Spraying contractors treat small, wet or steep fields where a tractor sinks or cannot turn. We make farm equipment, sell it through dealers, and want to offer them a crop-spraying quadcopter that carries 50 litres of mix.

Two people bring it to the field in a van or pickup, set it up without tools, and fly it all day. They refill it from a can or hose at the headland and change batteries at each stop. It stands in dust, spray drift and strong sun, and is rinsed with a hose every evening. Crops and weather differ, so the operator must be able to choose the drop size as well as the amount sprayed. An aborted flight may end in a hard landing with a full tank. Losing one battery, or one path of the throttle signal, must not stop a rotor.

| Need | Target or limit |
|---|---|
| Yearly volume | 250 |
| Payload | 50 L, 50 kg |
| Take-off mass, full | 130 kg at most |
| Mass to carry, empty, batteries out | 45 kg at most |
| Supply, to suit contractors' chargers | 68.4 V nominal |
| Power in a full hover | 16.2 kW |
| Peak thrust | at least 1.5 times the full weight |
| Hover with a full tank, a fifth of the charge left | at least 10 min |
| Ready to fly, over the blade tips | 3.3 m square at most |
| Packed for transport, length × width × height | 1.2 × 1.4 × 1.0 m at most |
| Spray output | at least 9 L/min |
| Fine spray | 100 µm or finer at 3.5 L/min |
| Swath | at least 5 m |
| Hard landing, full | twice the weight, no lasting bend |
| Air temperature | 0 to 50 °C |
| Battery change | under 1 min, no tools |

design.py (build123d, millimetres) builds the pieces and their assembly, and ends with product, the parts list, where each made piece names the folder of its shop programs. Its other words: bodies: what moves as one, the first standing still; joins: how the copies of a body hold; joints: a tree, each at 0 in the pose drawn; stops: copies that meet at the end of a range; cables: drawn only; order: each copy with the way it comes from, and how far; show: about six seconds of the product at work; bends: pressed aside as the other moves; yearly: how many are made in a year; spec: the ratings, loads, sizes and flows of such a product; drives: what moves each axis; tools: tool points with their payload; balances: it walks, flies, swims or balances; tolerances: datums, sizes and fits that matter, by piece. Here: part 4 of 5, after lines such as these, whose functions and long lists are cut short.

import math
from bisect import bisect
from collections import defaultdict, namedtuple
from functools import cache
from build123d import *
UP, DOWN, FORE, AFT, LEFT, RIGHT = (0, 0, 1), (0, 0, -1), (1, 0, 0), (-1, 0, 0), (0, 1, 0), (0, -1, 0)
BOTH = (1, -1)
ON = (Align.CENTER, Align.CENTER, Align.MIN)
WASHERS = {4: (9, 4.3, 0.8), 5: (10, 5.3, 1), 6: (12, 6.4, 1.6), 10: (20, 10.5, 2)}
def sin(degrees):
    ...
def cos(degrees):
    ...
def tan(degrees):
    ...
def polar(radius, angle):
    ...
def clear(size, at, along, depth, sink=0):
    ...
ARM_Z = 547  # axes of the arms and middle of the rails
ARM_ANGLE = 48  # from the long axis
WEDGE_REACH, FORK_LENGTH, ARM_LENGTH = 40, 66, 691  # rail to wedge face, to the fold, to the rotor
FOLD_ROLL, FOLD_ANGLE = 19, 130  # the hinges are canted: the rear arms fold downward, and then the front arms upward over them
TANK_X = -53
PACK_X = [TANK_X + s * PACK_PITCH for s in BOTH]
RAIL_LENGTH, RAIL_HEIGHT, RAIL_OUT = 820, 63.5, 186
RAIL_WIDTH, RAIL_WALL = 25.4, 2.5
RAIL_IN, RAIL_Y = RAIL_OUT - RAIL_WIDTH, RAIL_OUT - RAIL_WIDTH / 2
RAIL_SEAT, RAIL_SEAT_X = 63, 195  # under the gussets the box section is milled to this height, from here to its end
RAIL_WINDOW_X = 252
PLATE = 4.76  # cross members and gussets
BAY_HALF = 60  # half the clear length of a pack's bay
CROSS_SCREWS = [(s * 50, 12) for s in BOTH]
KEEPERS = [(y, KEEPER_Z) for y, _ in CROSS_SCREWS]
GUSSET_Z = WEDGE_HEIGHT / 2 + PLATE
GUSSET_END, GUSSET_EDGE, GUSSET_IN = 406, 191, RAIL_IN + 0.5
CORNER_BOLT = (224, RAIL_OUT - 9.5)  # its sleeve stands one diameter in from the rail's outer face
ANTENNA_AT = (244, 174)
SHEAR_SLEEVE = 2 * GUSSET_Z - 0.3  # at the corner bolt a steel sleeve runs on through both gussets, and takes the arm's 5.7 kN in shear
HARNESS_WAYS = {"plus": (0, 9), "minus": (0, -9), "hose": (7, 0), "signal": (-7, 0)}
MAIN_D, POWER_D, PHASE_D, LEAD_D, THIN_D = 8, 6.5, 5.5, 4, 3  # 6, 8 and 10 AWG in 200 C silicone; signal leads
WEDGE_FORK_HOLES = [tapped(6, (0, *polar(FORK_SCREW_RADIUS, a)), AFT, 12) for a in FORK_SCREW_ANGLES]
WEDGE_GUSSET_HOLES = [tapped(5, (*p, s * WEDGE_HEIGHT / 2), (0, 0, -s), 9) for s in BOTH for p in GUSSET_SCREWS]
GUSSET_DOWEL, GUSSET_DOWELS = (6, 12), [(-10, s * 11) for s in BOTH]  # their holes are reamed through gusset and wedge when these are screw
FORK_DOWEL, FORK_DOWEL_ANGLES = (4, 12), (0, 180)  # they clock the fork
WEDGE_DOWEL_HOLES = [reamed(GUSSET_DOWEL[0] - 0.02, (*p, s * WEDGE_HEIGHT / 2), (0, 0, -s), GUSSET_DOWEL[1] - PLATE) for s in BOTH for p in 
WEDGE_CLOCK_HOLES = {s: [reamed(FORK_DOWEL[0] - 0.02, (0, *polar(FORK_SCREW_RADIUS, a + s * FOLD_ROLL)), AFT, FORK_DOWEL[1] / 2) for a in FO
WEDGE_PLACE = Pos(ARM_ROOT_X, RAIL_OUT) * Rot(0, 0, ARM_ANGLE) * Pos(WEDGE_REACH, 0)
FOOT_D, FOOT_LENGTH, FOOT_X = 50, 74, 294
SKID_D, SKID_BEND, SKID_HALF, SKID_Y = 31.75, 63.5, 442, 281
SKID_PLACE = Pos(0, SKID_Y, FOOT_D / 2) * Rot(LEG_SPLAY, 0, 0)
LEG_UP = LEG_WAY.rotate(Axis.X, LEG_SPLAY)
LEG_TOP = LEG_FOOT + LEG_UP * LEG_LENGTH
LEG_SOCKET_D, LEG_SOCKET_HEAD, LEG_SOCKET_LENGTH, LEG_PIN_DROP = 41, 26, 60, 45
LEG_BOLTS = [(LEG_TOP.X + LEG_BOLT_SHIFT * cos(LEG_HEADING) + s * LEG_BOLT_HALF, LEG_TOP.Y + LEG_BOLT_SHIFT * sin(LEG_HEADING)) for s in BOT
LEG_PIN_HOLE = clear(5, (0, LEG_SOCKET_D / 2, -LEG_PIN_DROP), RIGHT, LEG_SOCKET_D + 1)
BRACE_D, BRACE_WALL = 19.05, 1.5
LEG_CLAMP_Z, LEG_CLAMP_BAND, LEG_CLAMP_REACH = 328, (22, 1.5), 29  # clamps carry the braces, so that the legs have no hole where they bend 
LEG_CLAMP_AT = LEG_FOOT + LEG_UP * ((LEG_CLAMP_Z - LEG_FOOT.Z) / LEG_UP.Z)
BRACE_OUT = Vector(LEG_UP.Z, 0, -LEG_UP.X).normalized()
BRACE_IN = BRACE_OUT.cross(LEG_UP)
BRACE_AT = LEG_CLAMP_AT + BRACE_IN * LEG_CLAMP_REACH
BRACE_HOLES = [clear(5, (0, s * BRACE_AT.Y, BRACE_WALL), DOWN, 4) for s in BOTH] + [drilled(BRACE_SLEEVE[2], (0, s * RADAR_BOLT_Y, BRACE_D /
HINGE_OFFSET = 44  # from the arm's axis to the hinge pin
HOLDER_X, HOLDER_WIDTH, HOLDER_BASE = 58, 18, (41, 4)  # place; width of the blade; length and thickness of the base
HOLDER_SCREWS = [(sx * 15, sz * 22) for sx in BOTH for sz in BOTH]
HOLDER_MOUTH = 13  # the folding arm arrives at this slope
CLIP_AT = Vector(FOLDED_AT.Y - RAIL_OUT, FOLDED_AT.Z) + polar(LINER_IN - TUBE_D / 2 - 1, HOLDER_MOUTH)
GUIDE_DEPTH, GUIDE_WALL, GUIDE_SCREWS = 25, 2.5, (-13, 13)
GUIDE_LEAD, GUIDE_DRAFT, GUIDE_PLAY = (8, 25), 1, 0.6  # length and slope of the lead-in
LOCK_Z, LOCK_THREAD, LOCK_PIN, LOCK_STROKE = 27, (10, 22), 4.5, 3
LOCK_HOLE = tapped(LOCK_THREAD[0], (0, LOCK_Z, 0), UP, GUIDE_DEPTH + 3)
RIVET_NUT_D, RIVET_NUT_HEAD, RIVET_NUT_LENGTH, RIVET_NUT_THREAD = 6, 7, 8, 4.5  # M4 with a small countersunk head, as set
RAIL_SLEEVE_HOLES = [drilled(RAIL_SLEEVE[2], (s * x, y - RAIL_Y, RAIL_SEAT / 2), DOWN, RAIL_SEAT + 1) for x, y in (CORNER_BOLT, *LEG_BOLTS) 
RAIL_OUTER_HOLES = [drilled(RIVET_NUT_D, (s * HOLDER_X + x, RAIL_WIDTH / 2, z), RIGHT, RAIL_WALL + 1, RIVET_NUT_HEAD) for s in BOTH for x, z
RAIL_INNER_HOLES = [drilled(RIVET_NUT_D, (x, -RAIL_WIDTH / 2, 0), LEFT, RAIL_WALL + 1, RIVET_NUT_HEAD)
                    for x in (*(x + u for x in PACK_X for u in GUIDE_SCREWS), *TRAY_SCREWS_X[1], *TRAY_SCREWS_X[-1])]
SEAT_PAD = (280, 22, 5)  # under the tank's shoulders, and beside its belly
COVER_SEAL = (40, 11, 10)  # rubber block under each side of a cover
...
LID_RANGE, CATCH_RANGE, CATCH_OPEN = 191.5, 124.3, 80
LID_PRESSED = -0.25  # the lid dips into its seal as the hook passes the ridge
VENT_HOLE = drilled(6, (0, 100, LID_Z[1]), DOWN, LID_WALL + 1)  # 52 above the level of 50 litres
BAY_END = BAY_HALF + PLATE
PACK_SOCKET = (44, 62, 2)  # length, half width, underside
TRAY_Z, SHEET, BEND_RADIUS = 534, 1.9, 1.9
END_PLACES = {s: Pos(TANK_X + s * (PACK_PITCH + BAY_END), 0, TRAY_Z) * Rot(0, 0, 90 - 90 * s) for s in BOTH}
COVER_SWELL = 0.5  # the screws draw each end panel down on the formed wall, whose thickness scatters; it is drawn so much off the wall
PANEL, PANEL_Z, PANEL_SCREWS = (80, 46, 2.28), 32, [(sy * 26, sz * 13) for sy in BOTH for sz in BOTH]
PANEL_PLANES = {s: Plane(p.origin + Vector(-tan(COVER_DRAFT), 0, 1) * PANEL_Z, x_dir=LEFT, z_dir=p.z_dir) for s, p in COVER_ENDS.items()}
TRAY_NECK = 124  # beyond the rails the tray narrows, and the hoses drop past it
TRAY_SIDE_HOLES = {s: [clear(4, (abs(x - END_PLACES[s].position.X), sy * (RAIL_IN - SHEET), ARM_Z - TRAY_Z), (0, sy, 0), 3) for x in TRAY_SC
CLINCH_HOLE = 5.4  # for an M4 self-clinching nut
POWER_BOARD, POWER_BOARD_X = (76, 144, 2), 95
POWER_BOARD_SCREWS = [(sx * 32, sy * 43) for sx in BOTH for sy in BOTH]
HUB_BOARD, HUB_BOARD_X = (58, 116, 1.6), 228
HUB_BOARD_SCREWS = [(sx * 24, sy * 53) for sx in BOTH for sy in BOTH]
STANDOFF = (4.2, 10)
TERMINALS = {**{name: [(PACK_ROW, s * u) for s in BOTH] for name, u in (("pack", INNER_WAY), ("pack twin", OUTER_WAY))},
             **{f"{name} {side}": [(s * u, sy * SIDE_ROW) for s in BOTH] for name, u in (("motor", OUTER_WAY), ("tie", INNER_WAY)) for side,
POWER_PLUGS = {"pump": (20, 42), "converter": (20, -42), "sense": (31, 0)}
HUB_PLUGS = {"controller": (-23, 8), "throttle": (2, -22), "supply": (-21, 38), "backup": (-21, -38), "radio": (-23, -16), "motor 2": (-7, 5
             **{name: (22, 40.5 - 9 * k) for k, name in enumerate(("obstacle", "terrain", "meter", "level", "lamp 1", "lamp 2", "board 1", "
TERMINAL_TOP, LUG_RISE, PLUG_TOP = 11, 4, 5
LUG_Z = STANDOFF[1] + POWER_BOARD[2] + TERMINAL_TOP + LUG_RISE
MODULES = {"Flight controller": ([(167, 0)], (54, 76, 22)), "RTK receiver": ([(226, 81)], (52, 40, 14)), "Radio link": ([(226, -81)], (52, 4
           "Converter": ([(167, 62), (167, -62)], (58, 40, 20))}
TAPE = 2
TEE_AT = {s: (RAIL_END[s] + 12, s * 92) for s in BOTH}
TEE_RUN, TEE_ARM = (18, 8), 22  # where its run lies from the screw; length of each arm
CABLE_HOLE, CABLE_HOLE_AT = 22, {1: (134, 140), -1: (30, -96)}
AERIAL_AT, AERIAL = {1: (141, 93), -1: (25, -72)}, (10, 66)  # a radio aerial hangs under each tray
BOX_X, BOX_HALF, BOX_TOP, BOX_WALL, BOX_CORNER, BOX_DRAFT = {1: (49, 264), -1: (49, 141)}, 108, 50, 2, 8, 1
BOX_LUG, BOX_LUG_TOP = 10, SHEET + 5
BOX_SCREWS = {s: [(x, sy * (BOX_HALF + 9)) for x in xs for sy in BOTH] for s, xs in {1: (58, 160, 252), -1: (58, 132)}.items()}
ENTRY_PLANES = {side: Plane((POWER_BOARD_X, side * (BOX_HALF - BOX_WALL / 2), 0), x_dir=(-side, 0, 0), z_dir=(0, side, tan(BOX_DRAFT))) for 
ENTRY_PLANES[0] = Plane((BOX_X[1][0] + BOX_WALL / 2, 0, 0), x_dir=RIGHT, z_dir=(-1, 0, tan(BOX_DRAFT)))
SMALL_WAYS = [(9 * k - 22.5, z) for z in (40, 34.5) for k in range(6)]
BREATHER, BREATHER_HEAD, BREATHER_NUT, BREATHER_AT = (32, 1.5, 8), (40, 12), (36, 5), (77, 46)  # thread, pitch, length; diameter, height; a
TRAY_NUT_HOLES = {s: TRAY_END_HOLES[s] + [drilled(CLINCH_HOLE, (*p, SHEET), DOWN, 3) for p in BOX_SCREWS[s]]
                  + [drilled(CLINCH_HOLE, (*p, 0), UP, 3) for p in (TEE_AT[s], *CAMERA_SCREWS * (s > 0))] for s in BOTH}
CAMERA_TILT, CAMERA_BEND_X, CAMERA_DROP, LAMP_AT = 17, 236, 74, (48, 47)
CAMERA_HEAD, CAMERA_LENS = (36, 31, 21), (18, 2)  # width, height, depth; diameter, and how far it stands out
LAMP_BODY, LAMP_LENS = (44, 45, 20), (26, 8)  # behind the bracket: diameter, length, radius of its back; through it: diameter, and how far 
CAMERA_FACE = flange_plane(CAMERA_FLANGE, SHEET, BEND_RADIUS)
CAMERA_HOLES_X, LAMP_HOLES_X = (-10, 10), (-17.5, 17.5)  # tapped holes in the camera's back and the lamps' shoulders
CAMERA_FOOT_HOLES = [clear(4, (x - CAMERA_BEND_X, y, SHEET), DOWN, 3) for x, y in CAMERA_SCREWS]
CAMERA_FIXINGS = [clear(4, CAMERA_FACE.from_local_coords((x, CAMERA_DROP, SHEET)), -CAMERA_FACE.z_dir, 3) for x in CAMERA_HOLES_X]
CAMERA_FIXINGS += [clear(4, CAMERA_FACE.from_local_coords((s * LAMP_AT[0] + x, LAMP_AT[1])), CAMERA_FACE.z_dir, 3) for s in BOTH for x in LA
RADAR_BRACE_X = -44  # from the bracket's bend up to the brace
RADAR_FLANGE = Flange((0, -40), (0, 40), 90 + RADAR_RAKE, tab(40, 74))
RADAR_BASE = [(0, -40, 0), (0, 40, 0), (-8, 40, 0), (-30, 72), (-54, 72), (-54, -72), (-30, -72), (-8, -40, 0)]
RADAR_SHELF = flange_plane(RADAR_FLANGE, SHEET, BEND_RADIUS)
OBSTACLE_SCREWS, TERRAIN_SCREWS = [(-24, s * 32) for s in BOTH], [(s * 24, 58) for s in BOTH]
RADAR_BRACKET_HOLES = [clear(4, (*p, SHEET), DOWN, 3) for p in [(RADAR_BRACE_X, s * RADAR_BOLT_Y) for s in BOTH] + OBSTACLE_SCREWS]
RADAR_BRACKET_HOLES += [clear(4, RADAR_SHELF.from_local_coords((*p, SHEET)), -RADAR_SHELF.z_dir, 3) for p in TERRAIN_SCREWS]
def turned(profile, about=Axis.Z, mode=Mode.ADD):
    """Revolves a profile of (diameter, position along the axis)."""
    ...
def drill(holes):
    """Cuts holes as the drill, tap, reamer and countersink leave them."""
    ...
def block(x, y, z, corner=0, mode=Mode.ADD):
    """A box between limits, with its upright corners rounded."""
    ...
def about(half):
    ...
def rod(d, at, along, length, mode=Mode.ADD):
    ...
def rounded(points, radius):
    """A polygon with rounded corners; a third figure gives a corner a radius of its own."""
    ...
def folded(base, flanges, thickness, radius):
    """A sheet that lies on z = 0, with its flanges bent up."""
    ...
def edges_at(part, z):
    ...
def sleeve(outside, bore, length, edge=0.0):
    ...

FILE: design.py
@cache
def make_radar_bracket():
    with BuildPart() as bracket:
        folded(rounded(RADAR_BASE, 5), [RADAR_FLANGE], SHEET, BEND_RADIUS)
        drill(RADAR_BRACKET_HOLES)
    return bracket.part


@cache
def make_camera():
    (width, height, depth), (lens, proud) = CAMERA_HEAD, CAMERA_LENS
    with BuildPart() as camera:
        block(about(width / 2), about(height / 2), (-depth, 0), 4)
        chamfer(edges_at(camera, -depth), 1.5)
        turned([(0, -depth), (lens, -depth), (lens - 1, -depth - proud), (lens - 5, -depth - proud), (lens - 6, -depth - 0.5), (0, -depth - 1.5)])
        for x in CAMERA_HOLES_X:
            rod(4, (x, 0, 0), DOWN, 8, Mode.SUBTRACT)
    return camera.part


@cache
def make_lamp():
    """The origin is on the shoulder that lies against the back of the bracket."""
    (d, length, back), (lens, proud) = LAMP_BODY, LAMP_LENS
    front = -SHEET - proud
    with BuildPart() as lamp:
        turned([(0, length), (d, length), (d, 0), (lens, 0), (lens, front + 1), (lens - 2, front), (lens - 5, front), (lens - 5, front + 1.5), (0, front + 1.5)])
        fillet(edges_at(lamp, length), back)
        for x in LAMP_HOLES_X:
            rod(4, (x, 0, 0), UP, 8, Mode.SUBTRACT)
    return lamp.part


@cache
def make_obstacle_radar():
    with BuildPart() as radar:
        block((-52, 18), about(48), (-20, 0), 6)
        block((-56, 22), about(50), (-24, -20), 7)
        for p in OBSTACLE_SCREWS:
            rod(4, (*p, 0), DOWN, 8, Mode.SUBTRACT)
    return radar.part


@cache
def make_terrain_radar():
    with BuildPart() as radar:
        block(about(35), (12, 82), (-24, 0), 8)
        chamfer(edges_at(radar, -24), 3)
        for p in TERRAIN_SCREWS:
            rod(4, (*p, 0), DOWN, 8, Mode.SUBTRACT)
    return radar.part


@cache
def make_antenna():
    with BuildPart() as antenna:
        turned([(0, -4), (10, -4), (10, 0), (22, 0), (22, 12), (20, 14), (20, 69), (0, 69)])
        fillet(edges_at(antenna, 69), 3)
    return antenna.part


# ---------------------------------------------------------------- Standard parts

CAP_HEADS = {3: (5.5, 2.5), 4: (7, 3), 5: (8.5, 4), 6: (10, 5)}
BUTTON_HEADS = {3: (5.7, 1.65, 2), 4: (7.6, 2.2, 2.5), 5: (9.5, 2.75, 3), 8: (14, 4.4, 5), 10: (17.5, 5.5, 6)}
LOCK_NUTS = {4: (7, 3.2, 5), 5: (8, 4.7, 6.2), 6: (10, 5.2, 7)}
THIN_NUTS = {6: (10, 3), 8: (13, 4)}


def hex_socket(key, top, depth):
    with BuildSketch() as socket:
        RegularPolygon(key / 2, 6, major_radius=False)
    extrude(Pos(0, 0, top) * socket.face(), amount=-depth, mode=Mode.SUBTRACT)


def shank(d, length):
    return [(0, -length), (0.8 * d, -length), (d, 0.1 * d - length)]


@cache
def cap_screw(d, length):
    head, key = CAP_HEADS[d]
    with BuildPart() as screw:
        turned([*shank(d, length), (d, 0), (head, 0), (head, 0.9 * d), (0.9 * head, d), (0, d)])
        hex_socket(key, d, 0.55 * d)
    return screw.part


@cache
def button_screw(d, length):
    head, height, key = BUTTON_HEADS[d]
    with BuildPart() as screw:
        turned([*shank(d, length), (d, 0), (head, 0), (head, 0.15 * height), (0.8 * head, 0.6 * height), (0.5 * head, height), (0, height)])
        hex_socket(key, height, 0.6 * height)
    return screw.part


@cache
def sunk_screw(length):
    with BuildPart() as screw:
        turned([*shank(5, length), (5, -3.1), (11.2, 0), (0, 0)])
        hex_socket(3, 0, 2.2)
    return screw.part


@cache
def set_screw(d, length):
    with BuildPart() as screw:
        turned([*shank(d, length), (d, 0), (0, 0)])
        hex_socket(d / 2, 0, 0.4 * length)
    return screw.part


@cache
def make_tapping_screw():
    with BuildPart() as screw:
        turned([(0, -9.5), (0.6, -9.5), (2.9, -7.2), (2.9, 0), (5.5, 0), (5.5, 1.4), (3.6, 2.4), (0, 2.4)])
    return screw.part


@cache
def lock_nut(d):
    flats, body, height = LOCK_NUTS[d]
    with BuildPart() as nut:
        with BuildSketch():
            RegularPolygon(flats / 2, 6, major_radius=False)
        extrude(amount=body)
        Cylinder(0.47 * flats, height, align=ON)
        Cylinder(d / 2, height, align=ON, mode=Mode.SUBTRACT)
    return nut.part


def hexagon(flats, height):
    with BuildSketch() as section:
        RegularPolygon(flats / 2, 6, major_radius=False)
    extrude(section.face(), amount=height)


@cache
def hexagon_screw(d, length, flats, head):
    with BuildPart() as screw:
        hexagon(flats, head)
        turned([*shank(d, length), (d, 0), (0, 0)])
    return screw.part


@cache
def thin_nut(d):
    with BuildPart() as nut:
        hexagon(*THIN_NUTS[d])
        Cylinder(d / 2, THIN_NUTS[d][1], align=ON, mode=Mode.SUBTRACT)
    return nut.part


def washer(d):
    return sleeve(*WASHERS[d])


def make_lid_pin():
    return dowel(*LID_PIN)


def make_thrust_washer():
    return sleeve(*THRUST_WASHER)


@cache
def conical_spring(outside, bore, thick, fitted):
    with BuildPart() as spring:
        turned([(bore, 0), (bore + 1, 0), (outside, fitted - thick), (outside, fitted), (outside - 1, fitted), (bore, thick)])
    return spring.part


def make_disc_spring():
    return conical_spring(*DISC_SPRING)


@cache
def make_rivet_nut():
    body, head, end = RIVET_NUT_D, RIVET_NUT_HEAD, -RIVET_NUT_LENGTH
    with BuildPart() as nut:
        turned([(4.6, 0), (head, 0), (body, (body - head) / 2), (body, -RAIL_WALL), (body + 1.6, -RAIL_WALL), (body + 1.6, -RAIL_WALL - 1), (body, -RAIL_WALL - 1.4),
                (body, end), (4, end), (4, end + RIVET_NUT_THREAD), (4.6, end + RIVET_NUT_THREAD)])
    return nut.part


@cache
def make_clinch_nut():
    with BuildPart() as nut:
        turned([(4, -0.9), (CLINCH_HOLE, -0.9), (CLINCH_HOLE, 0), (7.9, 0), (7.9, 2), (4, 2)])
    return nut.part


@cache
def make_e_clip():
    with BuildPart() as clip:
        with BuildSketch():
            Circle(8)
            Circle(CLIP_GROOVE[0] / 2, mode=Mode.SUBTRACT)
            Rectangle(10, 6.6, align=(Align.MIN, Align.CENTER), mode=Mode.SUBTRACT)
        extrude(amount=1)
    return clip.part


@cache
def dowel(d, length):
    with BuildPart() as pin:
        turned([*((a, length + z) for a, z in shank(d, length)), *((a, -z) for a, z in reversed(shank(d, length)))])
    return pin.part


@cache
def make_o_ring():
    with BuildPart() as seal:
        Torus(2, 0.5)
    return seal.part


@cache
def make_creep_ring():
    with BuildPart() as seal:
        Torus((BEARING[1] + CREEP_GROOVE[0]) / 4, CREEP_RING / 2)
    return seal.part


def make_wave_spring():
    """Drawn as a plain ring of its fitted height"""
    return sleeve(*WAVE_SPRING)


def make_bearing_inner_ring():
    return sleeve(BEARING_RACE, BEARING[0], BEARING[2])


def make_bearing_outer_ring():
    return sleeve(BEARING[1], BEARING_RACE + 0.3, BEARING[2], 0.3)


def make_blade_washer():
    return sleeve(*BLADE_WASHER)


def make_standoff():
    return sleeve(STANDOFF[0], 3, STANDOFF[1])


# ---------------------------------------------------------------- Where each copy goes, and in which order

PLACES, BODIES = defaultdict(list), defaultdict(list, frame=[])
JOINS, JOINTS, STOPS, DRIVES = [], [], [], []
FLIP = Rot(180, 0, 0)


def figures(vector):
    return [round(v, 4) for v in vector]


def facing(hole, proud=0):
    """Where a screw's head bears at the mouth of a hole."""
    return Plane(hole.at - hole.along * proud, z_dir=-hole.along).location


class Bench:
    """A sub-assembly: it places copies in its own coordinates, on a body, and keeps the steps that fit them."""

    def __init__(self, name, frame=Pos(), body="frame", steps=None):
        self.name, self.frame, self.body, self.steps = name, frame, body, [] if steps is None else steps

    def at(self, frame=Pos(), body=None):
        return Bench(self.name, self.frame * frame, body or self.body, self.steps)

    def aside(self, name, frame=Pos(), body=None):
        return Bench(name, self.frame * frame, body or self.body)

    def point(self, *at):
        return figures((self.frame * Pos(*at)).position)

    def way(self, direction):
        return figures((self.frame * Pos(Vector(direction).normalized())).position - self.frame.position)

    def place(self, name, at=Pos(), body=None, joins=()):
        PLACES[name].append(self.frame * at)
        copy = f"{name}-{len(PLACES[name])}"
        BODIES[body or self.body].append(copy)
        JOINS.extend([copy, *join] for join in joins)
        return copy

    def step(self, copies, way, travel, **words):
        self.steps.append({"put": copies, "from": self.way(way), "travel": travel, **words} if self.steps else {"put": copies})

    def put(self, name, at=Pos(), way=UP, travel=120, joins=(), body=None, **words):
        copy = self.place(name, at, body, joins)
        self.step([copy], way, travel, **words)
        return copy

    def fasten(self, name, places, travel=30, joins=(), body=None):
        """Screws, nuts and the like, each along its own axis; those that come from one side share a step."""
        sides, copies = defaultdict(list), []
        for at in places:
            copies.append(self.place(name, at, body, joins))
            sides[tuple(figures(at.z_axis.direction))].append(copies[-1])
        for way, group in sides.items():
            self.step(group, way, travel)
        return copies

    def lead(self, name, at, *moves):
        """A copy that has no straight way in; the moves run from its place outward."""
        self.steps.append({"put": [self.place(name, at)], "path": [figures((self.frame * Pos(move)).position - self.frame.position) for move in moves]})

    def take(self, other, way, travel):
        self.steps.append({"group": other.name, "steps": other.steps})
        self.steps.append({"put": ["@" + other.name], "from": self.way(way), "travel": travel})

    def hinge(self, name, on, at, axis, span=None, **words):
        JOINTS.append({"name": name, "type": "hinge", "on": on, "moves": name, "at": self.point(*at), "axis": self.way(axis), **({"range": span} if span else {}), **words})


def stop(joint, at, *between):
    STOPS.append({"joint": joint, "at": at, "between": list(between)})


def drive(joint, by, rated, peak, rpm):
    DRIVES.append({"joint": joint, "by": by, "rated": rated, "peak": peak, "speed": 6 * rpm, "brake": False})


def through(holes, length):
    """The far ends of bolt holes, where the nuts go."""
    return [Plane(h.at + h.along * length, z_dir=h.along).location for h in holes]


CORNERS = {1: (1, -1), 2: (-1, 1), 3: (1, 1), 4: (-1, -1)}
CORNER_PLACES = {n: Pos(0, 0, ARM_Z) * Rot(180 * (sy < 0), 180 * (sx < 0), 0) for n, (sx, sy) in CORNERS.items()}
HINGE_PLACES = {n: CORNER_PLACES[n] * WEDGE_PLACE * Pos(FORK_LENGTH, 0) * Rot(sy * FOLD_ROLL, 0, 0) for n, (sx, sy) in CORNERS.items()}
POD_PLACES = {n: Plane((hinge * Pos(ARM_LENGTH, 0)).position, x_dir=hinge.x_axis.direction, z_dir=UP).location for n, hinge in HINGE_PLACES.items()}
BAY_PLACES = {s: Pos(x, 0, ARM_Z) * Rot(0, 0, 90 - 90 * s) for s, x in zip(BOTH, PACK_X)}
TANK_PLACE = Pos(TANK_X, 0, TANK_Z)
CAMERA_PLACE = END_PLACES[1] * Pos(CAMERA_BEND_X, 0) * FLIP
BRACE_PLACE = Plane(Vector(BRACE_AT.X, 0, BRACE_AT.Z) + BRACE_OUT * (SKID_D / 2 + LEG_CLAMP_BAND[1] + BRACE_WALL), x_dir=BRACE_OUT.rotate(Axis.Y, 90), z_dir=BRACE_OUT).location
RADAR_PLACE = BRACE_PLACE * Pos(-RADAR_BRACE_X, 0, BRACE_D / 2 + SHEET) * FLIP
METER_PLACE = TANK_PLACE * Plane((0, BELLY_WIDTH, METER_Z), x_dir=FORE, z_dir=LEFT).location
PUMP_PLACES = [TANK_PLACE * plane.offset(-TANK_BOSS[1]).location for plane in PUMP_PLANES]
BRANCH_PLACE = PUMP_PLACES[0] * Plane(PUMP_PORTS[0], x_dir=FORE, z_dir=LEFT).location
ROTORS_PARKED = {n: sx * sy * BLADES_ASIDE for n, (sx, sy) in CORNERS.items()}
drone = Bench("drone")

def build_frame():
    rails = {1: drone.put("Side rail", Pos(0, RAIL_Y, ARM_Z))}
    members = {(end, s): drone.put("Cross member", BAY_PLACES[end] * Plane((s * BAY_END, 0, 0), x_dir=(0, -s, 0), z_dir=(-s, 0, 0)).location, joins=[(rails[1], "weld")])
               for end in BOTH for s in BOTH}
    rails[-1] = drone.put("Side rail", Pos(0, -RAIL_Y, ARM_Z) * FLIP, RIGHT, joins=[(member, "weld") for member in members.values()])
    for sy, rail in rails.items():
        side = drone.at(PLACES["Side rail"][sy < 0])
        side.fasten("Rivet nut", [facing(h) for h in RAIL_OUTER_HOLES + RAIL_INNER_HOLES], 20, [(rail, "stake")])
        side.fasten("Rail sleeve", [facing(h, -RAIL_SEAT) for h in RAIL_SLEEVE_HOLES[2:]], 80)
        side.fasten("Window liner", [Plane((s * RAIL_WINDOW_X, RAIL_WIDTH / 2, 0), x_dir=FORE, z_dir=LEFT).location for s in BOTH], joins=[(rail, "press")])
        side.fasten("Rail bush", [Plane((s * RAIL_LENGTH / 2, 0, 0), x_dir=UP, z_dir=(s, 0, 0)).location for s in BOTH], joins=[(rail, "press")])
    gussets = {}
    for n, (sx, sy) in CORNERS.items():
        corner, hand = drone.at(CORNER_PLACES[n]), sx * sy
        wedge = corner.aside(f"corner {n}", WEDGE_PLACE)
        body = wedge.put("Wedge")
        wedge.fasten("Dowel 4x12", [facing(h, -FORK_DOWEL[1] / 2) for h in WEDGE_CLOCK_HOLES[sy]], joins=[(body, "press")])
        wedge.put("Harness clamp", way=FORE, travel=30, joins=[(body, "press")])
        for s in (-hand, hand):
            gussets[n] = wedge.put("Gusset", WEDGE_PLACE.inverse() * Pos(0, 0, s * (GUSSET_Z - PLATE / 2) - PLATE / 2), (0, 0, s))
        wedge.fasten("Button screw M5x12", [facing(h, PLATE) for h in WEDGE_GUSSET_HOLES])
        wedge.fasten("Dowel 6x12", [facing(h, PLATE - GUSSET_DOWEL[1]) for h in WEDGE_DOWEL_HOLES], joins=[(body, "press")])
        corner.take(wedge, LEFT, 120)
        bolt = clear(6, (sx * CORNER_BOLT[0], sy * CORNER_BOLT[1], ARM_Z + GUSSET_Z), DOWN, 2 * GUSSET_Z)
        drone.fasten("Shear sleeve", [facing(bolt, -GUSSET_Z - SHEAR_SLEEVE / 2)], 100)
        drone.fasten("Washer M6", [facing(bolt)])
        drone.fasten("Cap screw M6x85", [facing(bolt, WASHERS[6][2])], 100)
        drone.fasten("Washer M6", through([bolt], bolt.depth))
        drone.fasten("Lock nut M6", through([bolt], bolt.depth + WASHERS[6][2]))
    for sy in BOTH:
        drone.put("Seat pad", Pos(TANK_X, sy * RAIL_Y, ARM_Z + RAIL_HEIGHT / 2), joins=[(rails[sy], "glue")])
        drone.fasten("Seat pad", [Plane((TANK_X, sy * RAIL_IN, ARM_Z + SEAT_PAD[1] / 2), x_dir=FORE, z_dir=(0, -sy, 0)).location], joins=[(rails[sy], "glue")])
    return gussets


def build_gear():
    for sy in BOTH:
        side = drone.aside(f"skid {2 - (sy > 0)}", Rot(0, 0, 90 - 90 * sy))
        skid = side.put("Skid", SKID_PLACE)
        for s in BOTH:
            side.put("Foot", SKID_PLACE * Pos(s * FOOT_X, 0) * Rot(0, 90, 0), (s, 0, 0), joins=[(skid, "press")], along=skid)
        for s in BOTH:
            top, up, at, inward = (Vector(s * v.X, v.Y, v.Z) for v in (LEG_TOP, LEG_UP, LEG_CLAMP_AT, BRACE_IN))
            side.put("Leg clamp", Plane(at, x_dir=inward, z_dir=s * up).location, up, 260, [(skid, "clamp")])
            leg = side.at(Plane(top, x_dir=Vector(UP) - up * up.Z, z_dir=up).location)
            leg.put("Leg socket")
            leg.fasten("Cap screw M5x50", [facing(LEG_PIN_HOLE)], 60)
            leg.fasten("Lock nut M5", through([LEG_PIN_HOLE], LEG_SOCKET_D))
        drone.take(side, DOWN, 100)
        drone.fasten("Cap screw M6x85", [Pos(sx * x, sy * y, ARM_Z + GUSSET_Z) for sx in BOTH for x, y in LEG_BOLTS], 100)
    for sx in BOTH:
        brace = drone.at(Rot(0, 0, 90 - 90 * sx) * BRACE_PLACE)
        brace.put("Leg brace")
        brace.fasten("Washer M5", [facing(h) for h in BRACE_HOLES[:2]])
        brace.fasten("Cap screw M5x16", [facing(h, WASHERS[5][2]) for h in BRACE_HOLES[:2]])
        brace.fasten("Lock nut M5", through(BRACE_HOLES[:2], 2 * (BRACE_WALL + LEG_CLAMP_BAND[1])))


def build_radars():
    radars = drone.aside("radars", RADAR_PLACE)
    radars.put("Radar bracket")
    radars.put("Obstacle radar", way=DOWN)
    radars.at(RADAR_SHELF.location).put("Terrain radar", way=DOWN)
    radars.fasten("Button screw M4x8", [facing(h) for h in RADAR_BRACKET_HOLES[2:]], 20)
    brace = drone.at(BRACE_PLACE)
    brace.fasten("Brace sleeve", [facing(h, -BRACE_D) for h in BRACE_HOLES[2:]])
    drone.take(radars, BRACE_OUT, 150)
    bolts = [h._replace(at=h.at + (0, 0, SHEET)) for h in BRACE_HOLES[2:]]
    brace.fasten("Cap screw M4x30", [facing(h) for h in bolts], 50)
    brace.fasten("Washer M4", through(bolts, SHEET + BRACE_D))
    brace.fasten("Lock nut M4", through(bolts, SHEET + BRACE_D + WASHERS[4][2]))


def build_bays():
    """Gives, for each bay, how far the pack pushes its locks' pins back on its way in."""
    drawn_back = defaultdict(dict)
    for end, x in zip(BOTH, PACK_X):
        for sy in BOTH:
            name = f"pack lock {len(PLACES['Lock pin']) + 1}"
            guide = drone.at(Plane((x, sy * RAIL_IN, ARM_Z), x_dir=(sy, 0, 0), z_dir=(0, -sy, 0)).location)
            guide.put("Pack guide", travel=60)
            guide.fasten("Button screw M4x10", [Pos(u, 0, GUIDE_WALL) for u in GUIDE_SCREWS], 40)
            lock = guide.at(facing(LOCK_HOLE, LOCK_THREAD[1] - GUIDE_DEPTH))
            unit = [lock.place("Lock body"), lock.place("Lock pin", body=name)]
            lock.step(unit, DOWN, 45)
            lock.hinge(name, "frame", (0, 0, 0), UP, [0, LOCK_STROKE], type="slide", holds_by=unit)
            for at in (0, LOCK_STROKE):
                stop(name, at, *unit)
            drawn_back[end][unit[1]] = [0, sy * (LOCK_STROKE - GUIDE_PLAY + 0.1), 0]
        bay = drone.at(BAY_PLACES[end])
        bay.put("Pack socket")
        bay.fasten("Countersunk screw M5x12", [facing(clear(5, (BAY_HALF, *p), FORE, PLATE)) for p in CROSS_SCREWS])
    return drawn_back


def build_tank():
    tank = drone.aside("tank", TANK_PLACE)
    shell = tank.put("Tank")
    tank.fasten("Tank insert", [plane.location for plane in TANK_BOSSES], joins=[(shell, "weld")])
    for name, port in zip(("Outlet neck", "Drain neck"), TANK_PORTS):
        tank.put(name, Pos(port.at), DOWN, 30, [(shell, "weld")])
    tank.put("Drain cap", Pos(TANK_PORTS[1].at), DOWN, 30)
    outlet = tank.aside("outlet", Pos(TANK_PORTS[0].at))
    outlet.put("Outlet")
    outlet.put("Strainer", Pos(0, 0, -OUTLET_NECK[3]), travel=30)
    tank.take(outlet, DOWN, 60)
    collar = tank.put("Collar", Pos(0, 0, NECK_TOP), joins=[(shell, "weld")])
    drone.take(tank, UP, 500)
    for end in BOTH:
        drone.at(BAY_PLACES[end]).fasten("Tank keeper", [Plane((-BAY_HALF, *p), z_dir=FORE).location for p in KEEPERS])
    seated = drone.at(TANK_PLACE)
    seated.fasten("Level switch", [facing(TANK_PORTS[2])], 50)
    seated.fasten("Tank nut", through(TANK_PORTS[2:], TANK_WALL), 560)
    neck = seated.at(Pos(0, 0, NECK_TOP))
    seal = neck.put("Lid seal", Pos(0, 0, LID_GROOVE_Z), joins=[(collar, "press")])
    neck.put("Fill sieve", Pos(0, 0, COLLAR_TOP), joins=[(collar, "rests")])
    top = neck.aside("lid", body="lid")
    lid = top.put("Lid")
    vent = top.put("Vent", Pos(VENT_HOLE.at), DOWN, 30, [(lid, "snap")])
    neck.take(top, UP, 120)
    catch = neck.put("Lid catch", Pos(CATCH_PIVOT[0], 0, CATCH_PIVOT[1]), FORE, body="catch", aside={copy: [0, 0, -CATCH_BEAD - 0.1] for copy in (lid, vent)})
    for (x, z), y in [*((LID_HINGE, y) for y in LID_HINGES_Y), (CATCH_PIVOT, 0)]:
        way = LEFT if y > 0 else RIGHT
        neck.put("Lid pin", Plane((x, y, z), z_dir=way).offset(-LID_PIN[1] / 2).location, way, 50, [(collar, "press")])
    neck.hinge("catch", "frame", (CATCH_PIVOT[0], 0, CATCH_PIVOT[1]), LEFT, [0, CATCH_RANGE], after={"lid": LID_PRESSED}, holds_by=[catch, lid])
    neck.hinge("lid", "frame", (LID_HINGE[0], 0, LID_HINGE[1]), RIGHT, [LID_PRESSED, LID_RANGE], after={"catch": CATCH_OPEN}, holds_by="hand")
    stop("lid", LID_PRESSED, lid, seal)
    stop("catch", CATCH_RANGE, catch, shell)
    drone.at(METER_PLACE).put("Flow meter")
    drone.at(METER_PLACE).fasten("Cap screw M5x10", [Pos(x, 0, 3) for x in METER_SCREWS], 40)
    for n, place in enumerate(PUMP_PLACES, 1):
        pump = drone.at(place)
        unit = [pump.place("Pump body"), pump.place("Pump rotor", body=f"pump {n}")]
        pump.step(unit, DOWN, 80)
        pump.fasten("Cap screw M5x10", [Pos(*p, -3) * FLIP for p in PUMP_SCREWS], 70)
        pump.hinge(f"pump {n}", "frame", PUMP_AXIS.position, FORE)
        drive(f"pump {n}", unit, 0.2, 0.4, 3000)
    drone.at(BRANCH_PLACE).put("Suction branch", travel=30, joins=[("Pump body-1", "press")])


def build_tray(end):
    tray = drone.aside("nose tray" if end > 0 else "tail tray", END_PLACES[end])
    sheet = tray.put("Nose tray" if end > 0 else "Tail tray")
    boards = [("Power board", POWER_BOARD, POWER_BOARD_X, POWER_BOARD_SCREWS), ("Hub board", HUB_BOARD, HUB_BOARD_X, HUB_BOARD_SCREWS)][:1 + (end > 0)]
    tray.step([tray.place("Standoff", Pos(x + u, v), joins=[(sheet, "press")]) for _, _, x, screws in boards for u, v in screws], DOWN, 30)
    tray.fasten("Clinch nut", through(TRAY_NUT_HOLES[end], SHEET), 8, [(sheet, "press")])
    tray.put("Grommet", Pos(CABLE_HOLE_AT[end]))
    for name, size, x, screws in boards:
        tray.put(name, Pos(x, 0, STANDOFF[1]))
        tray.fasten("Cap screw M3x8", [Pos(x + u, v, STANDOFF[1] + size[2]) for u, v in screws])
    for name, (places, _) in MODULES.items() if end > 0 else ():
        for at in places:
            tray.put(name, Pos(*at, SHEET), joins=[(sheet, "glue")])
    tray.put("Radio aerial", Pos(AERIAL_AT[end]), DOWN, 30)
    tray.fasten("Thin nut M6", [Pos(*AERIAL_AT[end], SHEET)], 60)
    tray.put("Nose gasket" if end > 0 else "Tail gasket", Pos(0, 0, SHEET), joins=[(sheet, "glue")])
    tee = tray.at(Pos(TEE_AT[end]) * FLIP)
    tee.put("Hose tee")
    tee.fasten("Button screw M4x10", [Pos(0, 0, 4)])
    if end > 0:
        bracket = tray.aside("camera", Pos(CAMERA_BEND_X, 0) * FLIP)
        bracket.put("Camera bracket")
        face = bracket.at(CAMERA_FACE.location)
        face.put("Camera", Pos(0, CAMERA_DROP), DOWN)
        for s in BOTH:
            face.put("Lamp", Pos(s * LAMP_AT[0], LAMP_AT[1], SHEET), travel=30)
        bracket.fasten("Button screw M4x8", [facing(h) for h in CAMERA_FIXINGS], 20)
        tray.take(bracket, DOWN, 100)
        tray.at(Pos(CAMERA_BEND_X, 0) * FLIP).fasten("Button screw M4x8", [facing(h) for h in CAMERA_FOOT_HOLES])
    drone.take(tray, (end, 0, 0), 300)
    drone.at(END_PLACES[end]).fasten("Hexagon screw M4x10", [facing(h) for h in TRAY_SIDE_HOLES[end]], 20)


def build_cover(end, gussets):
    for n, (sx, sy) in CORNERS.items():
        if sx == end:
            drone.put("Cover seal", Pos(sx * (GUSSET_END - 2 - COVER_SEAL[0] / 2), sy * (GUSSET_EDGE - COVER_SEAL[1] / 2), ARM_Z + GUSSET_Z), joins=[(gussets[n], "glue")])
    cover = drone.at(END_PLACES[end])
    cover.step([cover.place("Cable entry", plane.location) for plane in ENTRY_PLANES.values()], UP, 120)
    box = cover.aside("nose box" if end > 0 else "tail box")
    box.put("Nose box" if end > 0 else "Tail box")
    box.fasten("Box breather", [Pos(*BREATHER_AT, BOX_TOP)])
    box.fasten("Breather nut", [Pos(*BREATHER_AT, BOX_TOP - BOX_WALL) * FLIP], 60)
    cover.take(box, UP, 120)
    cover.fasten("Button screw M4x10", [Pos(*p, BOX_LUG_TOP) for p in BOX_SCREWS[end]], 80)
    cover.put("Nose cover" if end > 0 else "Tail cover", way=FORE, travel=300)
    panel = cover.at(PANEL_PLANES[end].offset(COVER_SWELL).location)
    panel.put("End panel")
    panel.fasten("Button screw M4x10", [Pos(*p, PANEL[2]) for p in PANEL_SCREWS])


def build_motor(pod, n):
    turning = f"rotor {n}"
    motor = pod.aside(f"motor {n}")
    base = motor.put("Motor base")
    motor.fasten("Dowel 4x6", [facing(h, KEY_PIN[2] - KEY_PIN[1]) for h in KEY_HOLES], joins=[(base, "press")])
    stator = motor.put("Stator", joins=[(base, "glue")])
    for z, joins in zip(reversed(BEARINGS_Z), ([(base, "glue")], [])):
        motor.step([motor.place("Bearing outer ring", Pos(0, 0, z), joins=joins), motor.place("Bearing inner ring", Pos(0, 0, z), turning)], DOWN, 70)
        if joins:
            motor.put("Outer spacer", Pos(0, 0, z - OUTER_SPACER[2]), DOWN, joins=joins)
            motor.put("Inner spacer", Pos(0, 0, z - BEARING_GAP), DOWN, body=turning)
            motor.put("Creep ring", Pos(0, 0, CREEP_Z), DOWN, 30)
    bell = motor.aside(f"bell {n}", body=turning)
    cap = bell.put("Rotor cap")
    shaft = bell.put("Motor shaft", joins=[(cap, "press")])
    bell.put("Cap spacer", Pos(0, 0, CAP_CEILING - CAP_SPACER[2]), DOWN)
    can = bell.put("Rotor can", way=DOWN)
    bell.fasten("Button screw M3x6", [facing(h) for h in CAN_HOLES])
    magnets = bell.put("Magnet ring", way=DOWN, joins=[(can, "glue")])
    motor.take(bell, UP, 120)
    motor.put("Washer M10", Pos(0, 0, BEARINGS_Z[0] - WASHERS[10][2]), DOWN, body=turning)
    motor.fasten("Button screw M10x16", [Pos(0, 0, BEARINGS_Z[0] - WASHERS[10][2]) * FLIP], joins=[(shaft, "glue")], body=turning)  # threadlocker; it only clamps the bearings
    motor.put("Wave spring", Pos(0, 0, PILOT_TOP), DOWN, 30)
    pod.take(motor, UP, 120)
    pod.fasten("Cap screw M5x20", through(MOUNT_DECK_HOLES[:4], DECK_Z[1] - DECK_Z[0]))
    pod.hinge(turning, pod.body, (0, 0, CAP_TOP), UP)
    drive(turning, [stator, magnets], 19, 30, 2600)


def build_atomiser(pod, n):
    pod.put("Nozzle stem", way=DOWN)
    pod.fasten("Cap screw M4x16", through(STEM_HOLES[:4], STEM_FLANGE[1]), 120)
    head = pod.aside(f"atomiser {n}")
    head.put("Atomiser housing")
    unit = [head.place("Spinner case"), head.place("Spinner rotor", body=f"disc {n}")]
    head.step(unit, UP, 80)
    head.fasten("Button screw M3x8", [facing(h) for h in HEAD_MOTOR_HOLES])
    head.put("O-ring", Pos(FEED_X, 0, HEAD_SEAM - FEED_SEAL[1] / 2))
    head.put("Atomiser cone")
    head.fasten("Set screw M4x4", [facing(CONE_HOLES[2])])
    head.fasten("Cap screw M3x40", through(HEAD_LONG_HOLES[1:], HEAD_SEAM - HEAD_FLOOR[1]), 60)
    head.put("Shroud", way=DOWN)
    head.fasten("Button screw M3x8", [facing(h) for h in HEAD_FLANGE_HOLES], 20)
    spinning = head.aside(f"disc on its hub {n}", body=f"disc {n}")
    hub = spinning.put("Disc hub")
    spinning.put("Disc", way=DOWN, travel=30, joins=[(hub, "overmould")])
    head.take(spinning, DOWN, 60)
    head.fasten("Lock nut M4", [Pos(0, 0, DISC_HUB[1]) * FLIP], body=f"disc {n}")
    head.put("Check valve", Pos(VALVE_X, 0, CONE_FLOOR))
    pod.take(head, DOWN, 100)
    pod.fasten("Set screw M4x5", [facing(h, STEM_GROOVE[0] / 2 + 5 - abs(h.at.Y)) for h in CONE_LOCK_HOLES])
    pod.hinge(f"disc {n}", pod.body, (0, 0, DISC_PLANE), UP)
    # The rated torque throws 2.5 L/min at 6300 rpm in drops of 170 microns, or 1 L/min at full speed in drops of 70.
    drive(f"disc {n}", unit, 0.04, 0.08, 15000)


def ready_to_fold(n):
    """The rotor is parked, its blades lie back along the arm, and the collar is run clear of the tongue."""
    return {f"rotor {n}": ROTORS_PARKED[n], **{f"blade {n}{side}": s * BLADE_FOLDED for side, s in zip("ab", BOTH)}, f"lock {n}": NUT_FREE}


def build_arm(n):
    sx, sy = CORNERS[n]
    hand, fold = sx * sy, f"fold {n}"
    holder = drone.at(Plane((-sx * HOLDER_X, sy * RAIL_OUT, ARM_Z), x_dir=(0, sy, 0), z_dir=(hand, 0, 0)).location)
    clip = holder.put("Arm holder", way=FORE)
    holder.fasten("Button screw M4x12", [Plane((HOLDER_BASE[1] - 0.2, y, z), z_dir=FORE).location for z, y in HOLDER_SCREWS])
    liner = holder.put("Holder liner", Pos(CLIP_AT) * Rot(0, 0, HOLDER_MOUTH), UP, 30, [(clip, "glue")])

    hinge = drone.at(HINGE_PLACES[n])
    fork = hinge.put("Fork", way=FORE)
    drone.at(CORNER_PLACES[n] * WEDGE_PLACE).fasten("Cap screw M6x16", [facing(h, FORK_FLOOR) for h in WEDGE_FORK_HOLES], 80)

    arm = hinge.aside(f"arm {n}", body=fold)
    socket = arm.put("Socket")
    arm.fasten("Hinge bush", [Pos(0, HINGE_OFFSET, s * KNUCKLE_HALF) * Rot(90 - 90 * s, 0, 0) for s in BOTH], joins=[(socket, "press")])
    tube = arm.put("Arm tube", Pos(TUBE_START, 0), FORE, joins=[(socket, "glue")])
    bolt = SOCKET_BOLT_HOLES[hand < 0]
    arm.fasten("Cap screw M5x65", [facing(bolt)], 80)
    arm.fasten("Lock nut M5", through([bolt], SOCKET_HEAD_D))
    lock = arm.aside(f"lock collar {n}", body=f"lock {n}")
    collar = lock.put("Lock collar")
    drag = lock.put("Collar ring", Pos(NUT_RING_X, 0) * Rot(0, 90, 0), FORE, 20)
    arm.take(lock, FORE, ARM_LENGTH)
    pod = Bench(arm.name, POD_PLACES[n], fold, arm.steps)
    pod.put("Motor mount", way=FORE, joins=[(tube, "clamp")])
    pod.fasten("Set screw M5x6", [facing(MOUNT_SIDE_HOLES[2])])
    pod.fasten("Cap screw M5x18", [facing(h) for h in MOUNT_EAR_HOLES])
    pod.put("Pod hood")
    pod.put("Speed controller")
    pod.fasten("Cap screw M4x20", [Pos(*p, ESC_SEAT) for p in ESC_SCREWS], 50)
    pod.put("Controller guard")
    pod.fasten("Button screw M4x10", [Pos(*p, GUARD_SEAT) for p in GUARD_SCREWS])
    build_motor(pod, n)
    pod.step([pod.place("Nozzle post", Pos(p)) for p in POSTS], DOWN, 40)
    bowl = pod.put("Pod bowl", way=DOWN)
    pod.fasten("Arm light", [LIGHT_PLANE.location], joins=[(bowl, "press")])
    pod.fasten("Tapping screw", [side.location for side in POD_SIDES])
    build_atomiser(pod, n)
    hinge.take(arm, FORE, 150)
    pin = hinge.at(Pos(0, HINGE_OFFSET) * Rot(90 - 90 * hand, 0, 0))
    pin.put("Hinge pin", travel=70)
    pin.put("E-clip", Pos(0, 0, CLIP_Z + 0.025) * Rot(0, 0, 180), FORE, 30)

    first = ready_to_fold(n)
    if sx > 0:
        behind = next(k for k, corner in CORNERS.items() if corner == (-1, sy))
        first |= {**ready_to_fold(behind), f"fold {behind}": FOLD_ANGLE}
    hinge.hinge(fold, "frame", (0, HINGE_OFFSET, 0), UP, [0, FOLD_ANGLE], after=first, holds_by=[collar, fork])
    hinge.hinge(f"lock {n}", fold, (ARM_THREAD_X, 0, 0), FORE, [0, NUT_OFF], type="screw", pitch=ARM_THREAD[1], comes_out=True, holds_by=[drag, tube])
    stop(f"lock {n}", 0, collar, fork)
    stop(fold, 0, socket, fork)
    stop(fold, FOLD_ANGLE, tube, liner)

def build_propeller(n):
    sx, sy = CORNERS[n]
    hub = drone.at(POD_PLACES[n] * Pos(0, 0, CAP_TOP) * Rot(0, 0, 90), f"rotor {n}")
    bar = hub.put("Blade hub")
    hub.fasten("Cap screw M5x20", [facing(h) for h in HUB_HOLES[:4]])
    for side, turn in zip("ab", (0, 180)):
        name = f"blade {n}{side}"
        pivot = hub.at(Rot(0, 0, turn) * Pos(PIVOT_X, 0, HUB_BAR))
        pivot.put("Blade bush")
        pivot.put("Blade washer")
        blade = pivot.put("Blade CW" if sx * sy > 0 else "Blade CCW", Pos(0, 0, BLADE_WASHER[2] + EYE_THICK / 2), body=name)
        friction = pivot.put("Thrust washer", Pos(0, 0, BLADE_WASHER[2] + EYE_THICK))
        pivot.put("Disc spring", Pos(0, 0, BLADE_BUSH[2] - DISC_SPRING[3]))
        pivot.hinge(name, hub.body, (0, 0, BLADE_WASHER[2] + EYE_THICK / 2), UP, [-BLADE_RANGE, BLADE_RANGE], holds_by=[friction, blade])
        for s in BOTH:
            stop(name, s * BLADE_RANGE, blade, bar)
    hub.put("Blade strap", Pos(0, 0, HUB_BAR + BLADE_BUSH[2]))
    hub.fasten("Button screw M8x30", [facing(h, BLADE_BUSH[2] + STRAP_PLATE) for h in HUB_HOLES[4:]], 40)
    for at in through(HUB_HOLES[4:], HUB_BAR):
        hub.lead("Thin nut M8", at, (0, 0, -3.8), 1.5 * at.position)


top_gussets = build_frame()
build_gear()
pack_locks = build_bays()
build_tank()
build_radars()
for end in BOTH:
    build_tray(end)
for corner in CORNERS:
    build_arm(corner)
drone.fasten("Antenna", [Pos(ANTENNA_AT[0], s * ANTENNA_AT[1], ARM_Z + GUSSET_Z) for s in BOTH])
for end in BOTH:
    build_cover(end, top_gussets)
for corner in CORNERS:
    build_propeller(corner)
for end in BOTH:
    drone.put("Pack", BAY_PLACES[end], travel=320, aside=pack_locks[end])

# ---------------------------------------------------------------- Cables and hoses
CABLES = []
RED_WIRE, BLACK_WIRE, HOSE = "#b0201a rubber", "black rubber", "#303030 plastic"
INNER_LANE, OUTER_LANE = RAIL_IN + RAIL_WALL + 4.1, RAIL_OUT - RAIL_WALL - 4.1  # inside the corner bolts' sleeves, and outside the leg bolts'
LANE_Z = {"ties": (21.5, 13.5), "power": (6, -8.5), "hose": -1.25, "front signal": -14, "rear signal": -18.5, "antenna": -22.5,
          "converter": 22.5, "board": 18.5, "pack": 15, "aerial": 11.5}  # the second row lies in the near rail, in place of the ties
SLACK_RADIUS, SLACK_STEP, SLACK_TURNS = 18.5, 40, 3  # each arm's bundle lies twisted in its tube, which gives 85 mm for the fold
LANE_START, LANE_END = LEG_BOLTS[1][0] - 6, LEG_BOLTS[0][0] + 6
OVERHEAD = 42  # signal leads cross the boxes at this height
FREE_WAYS = defaultdict(lambda: list(SMALL_WAYS))


def spots(frame, *points, body="frame"):
    return [(body, (frame * Pos(*p)).position) for p in points]


def lay(d, finish, *runs):
    """A cable along straight runs, with its corners rounded to three diameters."""
    path = [spot for run in runs for spot in run]
    legs = [b - a for (_, a), (_, b) in zip(path, path[1:])]
    ways = [leg.normalized() for leg in legs]
    cuts = [0, *(3.1 * d * tan(a.get_angle(b) / 2) for a, b in zip(ways, ways[1:])), 0]
    room = [min(1, 0.98 * leg.length / (a + b + 0.01)) for leg, a, b in zip(legs, cuts, cuts[1:])]
    points = [(*path[0], ways[0])]
    for k, (body, at) in enumerate(path[1:-1], 1):
        cut = cuts[k] * min(room[k - 1:k + 1])
        points += [(body, at - ways[k - 1] * cut, ways[k - 1]), (body, at + ways[k] * cut, ways[k])] if cut > 0.5 else [(body, at, ways[k])]
    CABLES.append({"d": d, "finish": finish, "through": [[body, figures(at), figures(way)] for body, at, way in [*points, (*path[-1], ways[-1])]]})


def terminal(name, pole):
    x, y = TERMINALS[name][pole]
    return POWER_BOARD_X + x, y, LUG_Z


def rising(x, y, z, to=OVERHEAD):
    return (x, y, z), (x, y, to)


def hub_plug(name):
    return spots(END_PLACES[1], *rising(HUB_BOARD_X + HUB_PLUGS[name][0], HUB_PLUGS[name][1], STANDOFF[1] + HUB_BOARD[2] + PLUG_TOP))


def power_plug(end, name):
    return spots(END_PLACES[end], *rising(POWER_BOARD_X + POWER_PLUGS[name][0], POWER_PLUGS[name][1], STANDOFF[1] + POWER_BOARD[2] + PLUG_TOP))


def module_plug(name, socket, copy=0):
    (x, y), size = MODULES[name][0][copy], MODULES[name][1]
    return spots(END_PLACES[1], *rising(x, y + 12 * socket, SHEET + TAPE + size[2] - 4))


def out_of_box(end, sy, way, inside=26):
    """Out through one way of the cable entry on the side sy; 0 is the side of the pack."""
    return spots(END_PLACES[end] * ENTRY_PLANES[end * sy].location, (*way, -inside), (*way, 23 if sy else BOX_X[end][0] + BOX_WALL - PACK_SOCKET[0]))


def from_terminal(end, name, sy, pole):
    """Straight from a terminal of the row on the side sy through its way."""
    x, y, z = terminal(f"{name} {'left' if end * sy > 0 else 'right'}", pole)
    return spots(END_PLACES[end], (x, y, z)) + out_of_box(end, sy, (end * sy * (POWER_BOARD_X - x), z))[1:]


def free_way(end, sy):
    """A thin lead drops to the next free way between the board and the wall."""
    u, z = FREE_WAYS[end, sy].pop(0)
    return out_of_box(end, sy, (u, OVERHEAD), 16)[:1] + out_of_box(end, sy, (u, z), 14)


def into_rail(sx, sy, z, then=None):
    """Round the open end of a rail, past the leg bolts, and then over to another lane."""
    mouth, (lane, level) = RAIL_LENGTH / 2 + 26, then or (OUTER_LANE, z)
    return spots(Pos(0, 0, ARM_Z), *[(mouth, sy * 134, max(z, 12))] * (sx > 0), (sx * mouth, sy * (OUTER_LANE - 3), z), (sx * LANE_END, sy * OUTER_LANE, z), (sx * LANE_START, sy * OUTER_LANE, z),
                 (sx * (LANE_START - 30), sy * lane, level))


def along_arm(n, lane, side, z, phase):
    """From a lane of the rail through the wedge and the hinge, beside the tube's bolt, and in loose turns along the tube."""
    sx, sy = CORNERS[n]
    wedge, hand = CORNER_PLACES[n] * WEDGE_PLACE, sx * sy
    turn = (lane - RAIL_OUT - side * cos(ARM_ANGLE)) / sin(ARM_ANGLE) - WEDGE_REACH
    slack = [(FORK_LENGTH + TUBE_BOLT_X + k * SLACK_STEP, *polar(SLACK_RADIUS, hand * phase + sy * (FOLD_ROLL - 45) + 90 * k)) for k in range(4 * SLACK_TURNS + 1)]
    return (spots(wedge, (turn, side, hand * z), (FORK_FLOOR + 8, side, hand * z)) + spots(wedge, *slack, body=f"fold {n}")
            + spots(POD_PLACES[n], (CLAMP_X[1] - 30, hand * side, z), body=f"fold {n}"))


def wire_arm(n):
    sx, sy = CORNERS[n]
    hand, tray = sx * sy, END_PLACES[sx]

    def in_pod(*points):
        return spots(POD_PLACES[n], *((x, hand * y, z) for x, y, z in points), body=f"fold {n}")

    for pole, (finish, way) in enumerate(((RED_WIRE, HARNESS_WAYS["plus"]), (BLACK_WIRE, HARNESS_WAYS["minus"]))):
        side, z = 39 * (1 - 2 * pole), way[1]
        lay(POWER_D, finish, from_terminal(sx, "motor", sy, pole), into_rail(sx, sy, LANE_Z["power"][pole], (RAIL_Y - 3, LANE_Z["power"][pole])), along_arm(n, RAIL_Y - 3, *way, 90 + 180 * pole),
            in_pod((-20, 0, z), (-20, side * 1.06, 8), (-98, side, 8), (-98, side, ESC_Z[0])))
    if sx > 0:
        feed = into_rail(1, sy, LANE_Z["front signal"], (INNER_LANE - 1, -4)) + along_arm(n, INNER_LANE - 1, *HARNESS_WAYS["signal"], 180)
    else:
        low = LANE_Z["rear signal"]
        feed = into_rail(1, sy, low, (INNER_LANE, low)) + spots(Pos(0, 0, ARM_Z), (-120, sy * INNER_LANE, low), (-170, sy * (INNER_LANE + 2), 0))
        feed += along_arm(n, INNER_LANE + 2, *HARNESS_WAYS["signal"], 180)
    lay(LEAD_D, BLACK_WIRE, hub_plug(f"motor {n}"), free_way(1, sy), feed, in_pod((-30, -8, 0), (-17, 10 * sx, 16), (-17, 38 * sx, 22), (-44, 38 * sx, 34), (ESC_X[1], 38 * sx, 36)))
    for y in (-8, 0, 8):
        lay(PHASE_D, BLACK_WIRE, in_pod((ESC_X[1], y, 41), (-61, y, 41), (-51, y, STATOR_Z[0] - 6)))
    lay(THIN_D, BLACK_WIRE, in_pod((ESC_X[1], -34 * sx, 40), (-60, -34 * sx, 38), (-28, -36 * sx, 36), (0, -40 * sx, 8), (0, -10 * sx, -14), (LEAD_X, 0, -34), (LEAD_X, 0, -174)))
    lay(THIN_D, BLACK_WIRE, in_pod((ESC_X[1], -39 * sx, 33), (-40, -46 * sx, 30), (24, -46 * sx, 6), (46, 0, -5)), spots(POD_PLACES[n] * LIGHT_PLANE.location, (0, 0, -LIGHT_LENGTH), body=f"fold {n}"))
    x, z = TEE_AT[sx][0] + TEE_RUN[0], -TEE_RUN[1]
    start = spots(tray, (x, TEE_AT[sx][1] + hand * TEE_ARM, z), (x, hand * (TRAY_NECK + 8), z), (x, hand * (RAIL_Y + 2), ARM_Z - TRAY_Z - 2))
    lay(HOSE_D, HOSE, start, spots(Pos(0, 0, ARM_Z), *((sx * x, sy * OUTER_LANE, LANE_Z["hose"]) for x in (LANE_END, LANE_START)), (sx * (LANE_START - 30), sy * RAIL_Y, 0)),
        along_arm(n, RAIL_Y, *HARNESS_WAYS["hose"], 0), in_pod((VALVE_X, 0, 0), (VALVE_X, 0, CONE_FLOOR + 27)))


def under_tray(end, k):
    """Down through a tray's grommet, in one of the places round its middle."""
    x, y = CABLE_HOLE_AT[end]
    u, v = polar(5.6 * (k > 0), 51 * k)
    return spots(END_PLACES[end], (x + u, y + v, 28), (x + u, y + v, -20))


def beside_tank(end, x, z):
    """Under the far rail, past the pack, and round to the tank's far side."""
    return spots(Pos(), (end * LANE_END + end * 10, 144, z), (TANK_X + end * (BELLY_HALF + 20), 146, z), (TANK_X + end * (BELLY_HALF - 15), 172, z), (TANK_X + x, 172, z))


def wire_end(end):
    tray, pump = END_PLACES[end], PUMP_PLACES[end < 0]
    for pole, finish in enumerate((RED_WIRE, BLACK_WIRE)):
        for name in ("pack", "pack twin"):
            x, y, z = terminal(name, pole)
            lay(MAIN_D, finish, spots(tray, (PACK_SOCKET[0], y, z), (x, y, z)))
    lay(LEAD_D, BLACK_WIRE, power_plug(end, "pump"), free_way(end, 1), spots(tray, (CABLE_HOLE_AT[end][0], end * (BOX_HALF + 24), 38)), under_tray(end, 0), beside_tank(end, end * 120, 496),
        spots(TANK_PLACE, (end * 120, 172, BELLY_BOTTOM - 10)), spots(pump, (90, end * 70, PUMP_AXIS.position.Z), (90, end * 23, PUMP_AXIS.position.Z)))
    (x, y, z), (_, _, outlet) = PUMP_PORTS
    source = spots(TANK_PLACE * Pos(0, 0, BELLY_BOTTOM + OUTLET_BALL_Z), (0, OUTLET_REACH, 0), (0, 116, 0)) if end > 0 else spots(pump, (x, -y, z), (x, -136, z))
    lay(SUCTION_D, HOSE, source, spots(BRANCH_PLACE, *((-end * BRANCH_PITCH / 2, 0, reach) for reach in (source[-1][1].Y - y, BRANCH_LENGTH))))
    lay(HOSE_D, HOSE, spots(pump, (x, end * y, outlet), (x, end * 100, outlet)), spots(METER_PLACE, (end * 14, 118, 13), (end * 14, 32, 13)))
    branch = TEE_AT[end][0] + TEE_RUN[0], TEE_AT[end][1]
    lay(HOSE_D, HOSE, spots(METER_PLACE, (end * 14, -32, 13)), beside_tank(end, end * 14, 478)[::-1], spots(tray, (*branch, 478 - TRAY_Z), (*branch, -TEE_RUN[1] - TEE_ARM)))


def nose_to_tail(sy, z):
    return into_rail(1, sy, z, (INNER_LANE, z)) + into_rail(-1, sy, z, (INNER_LANE, z))[::-1]
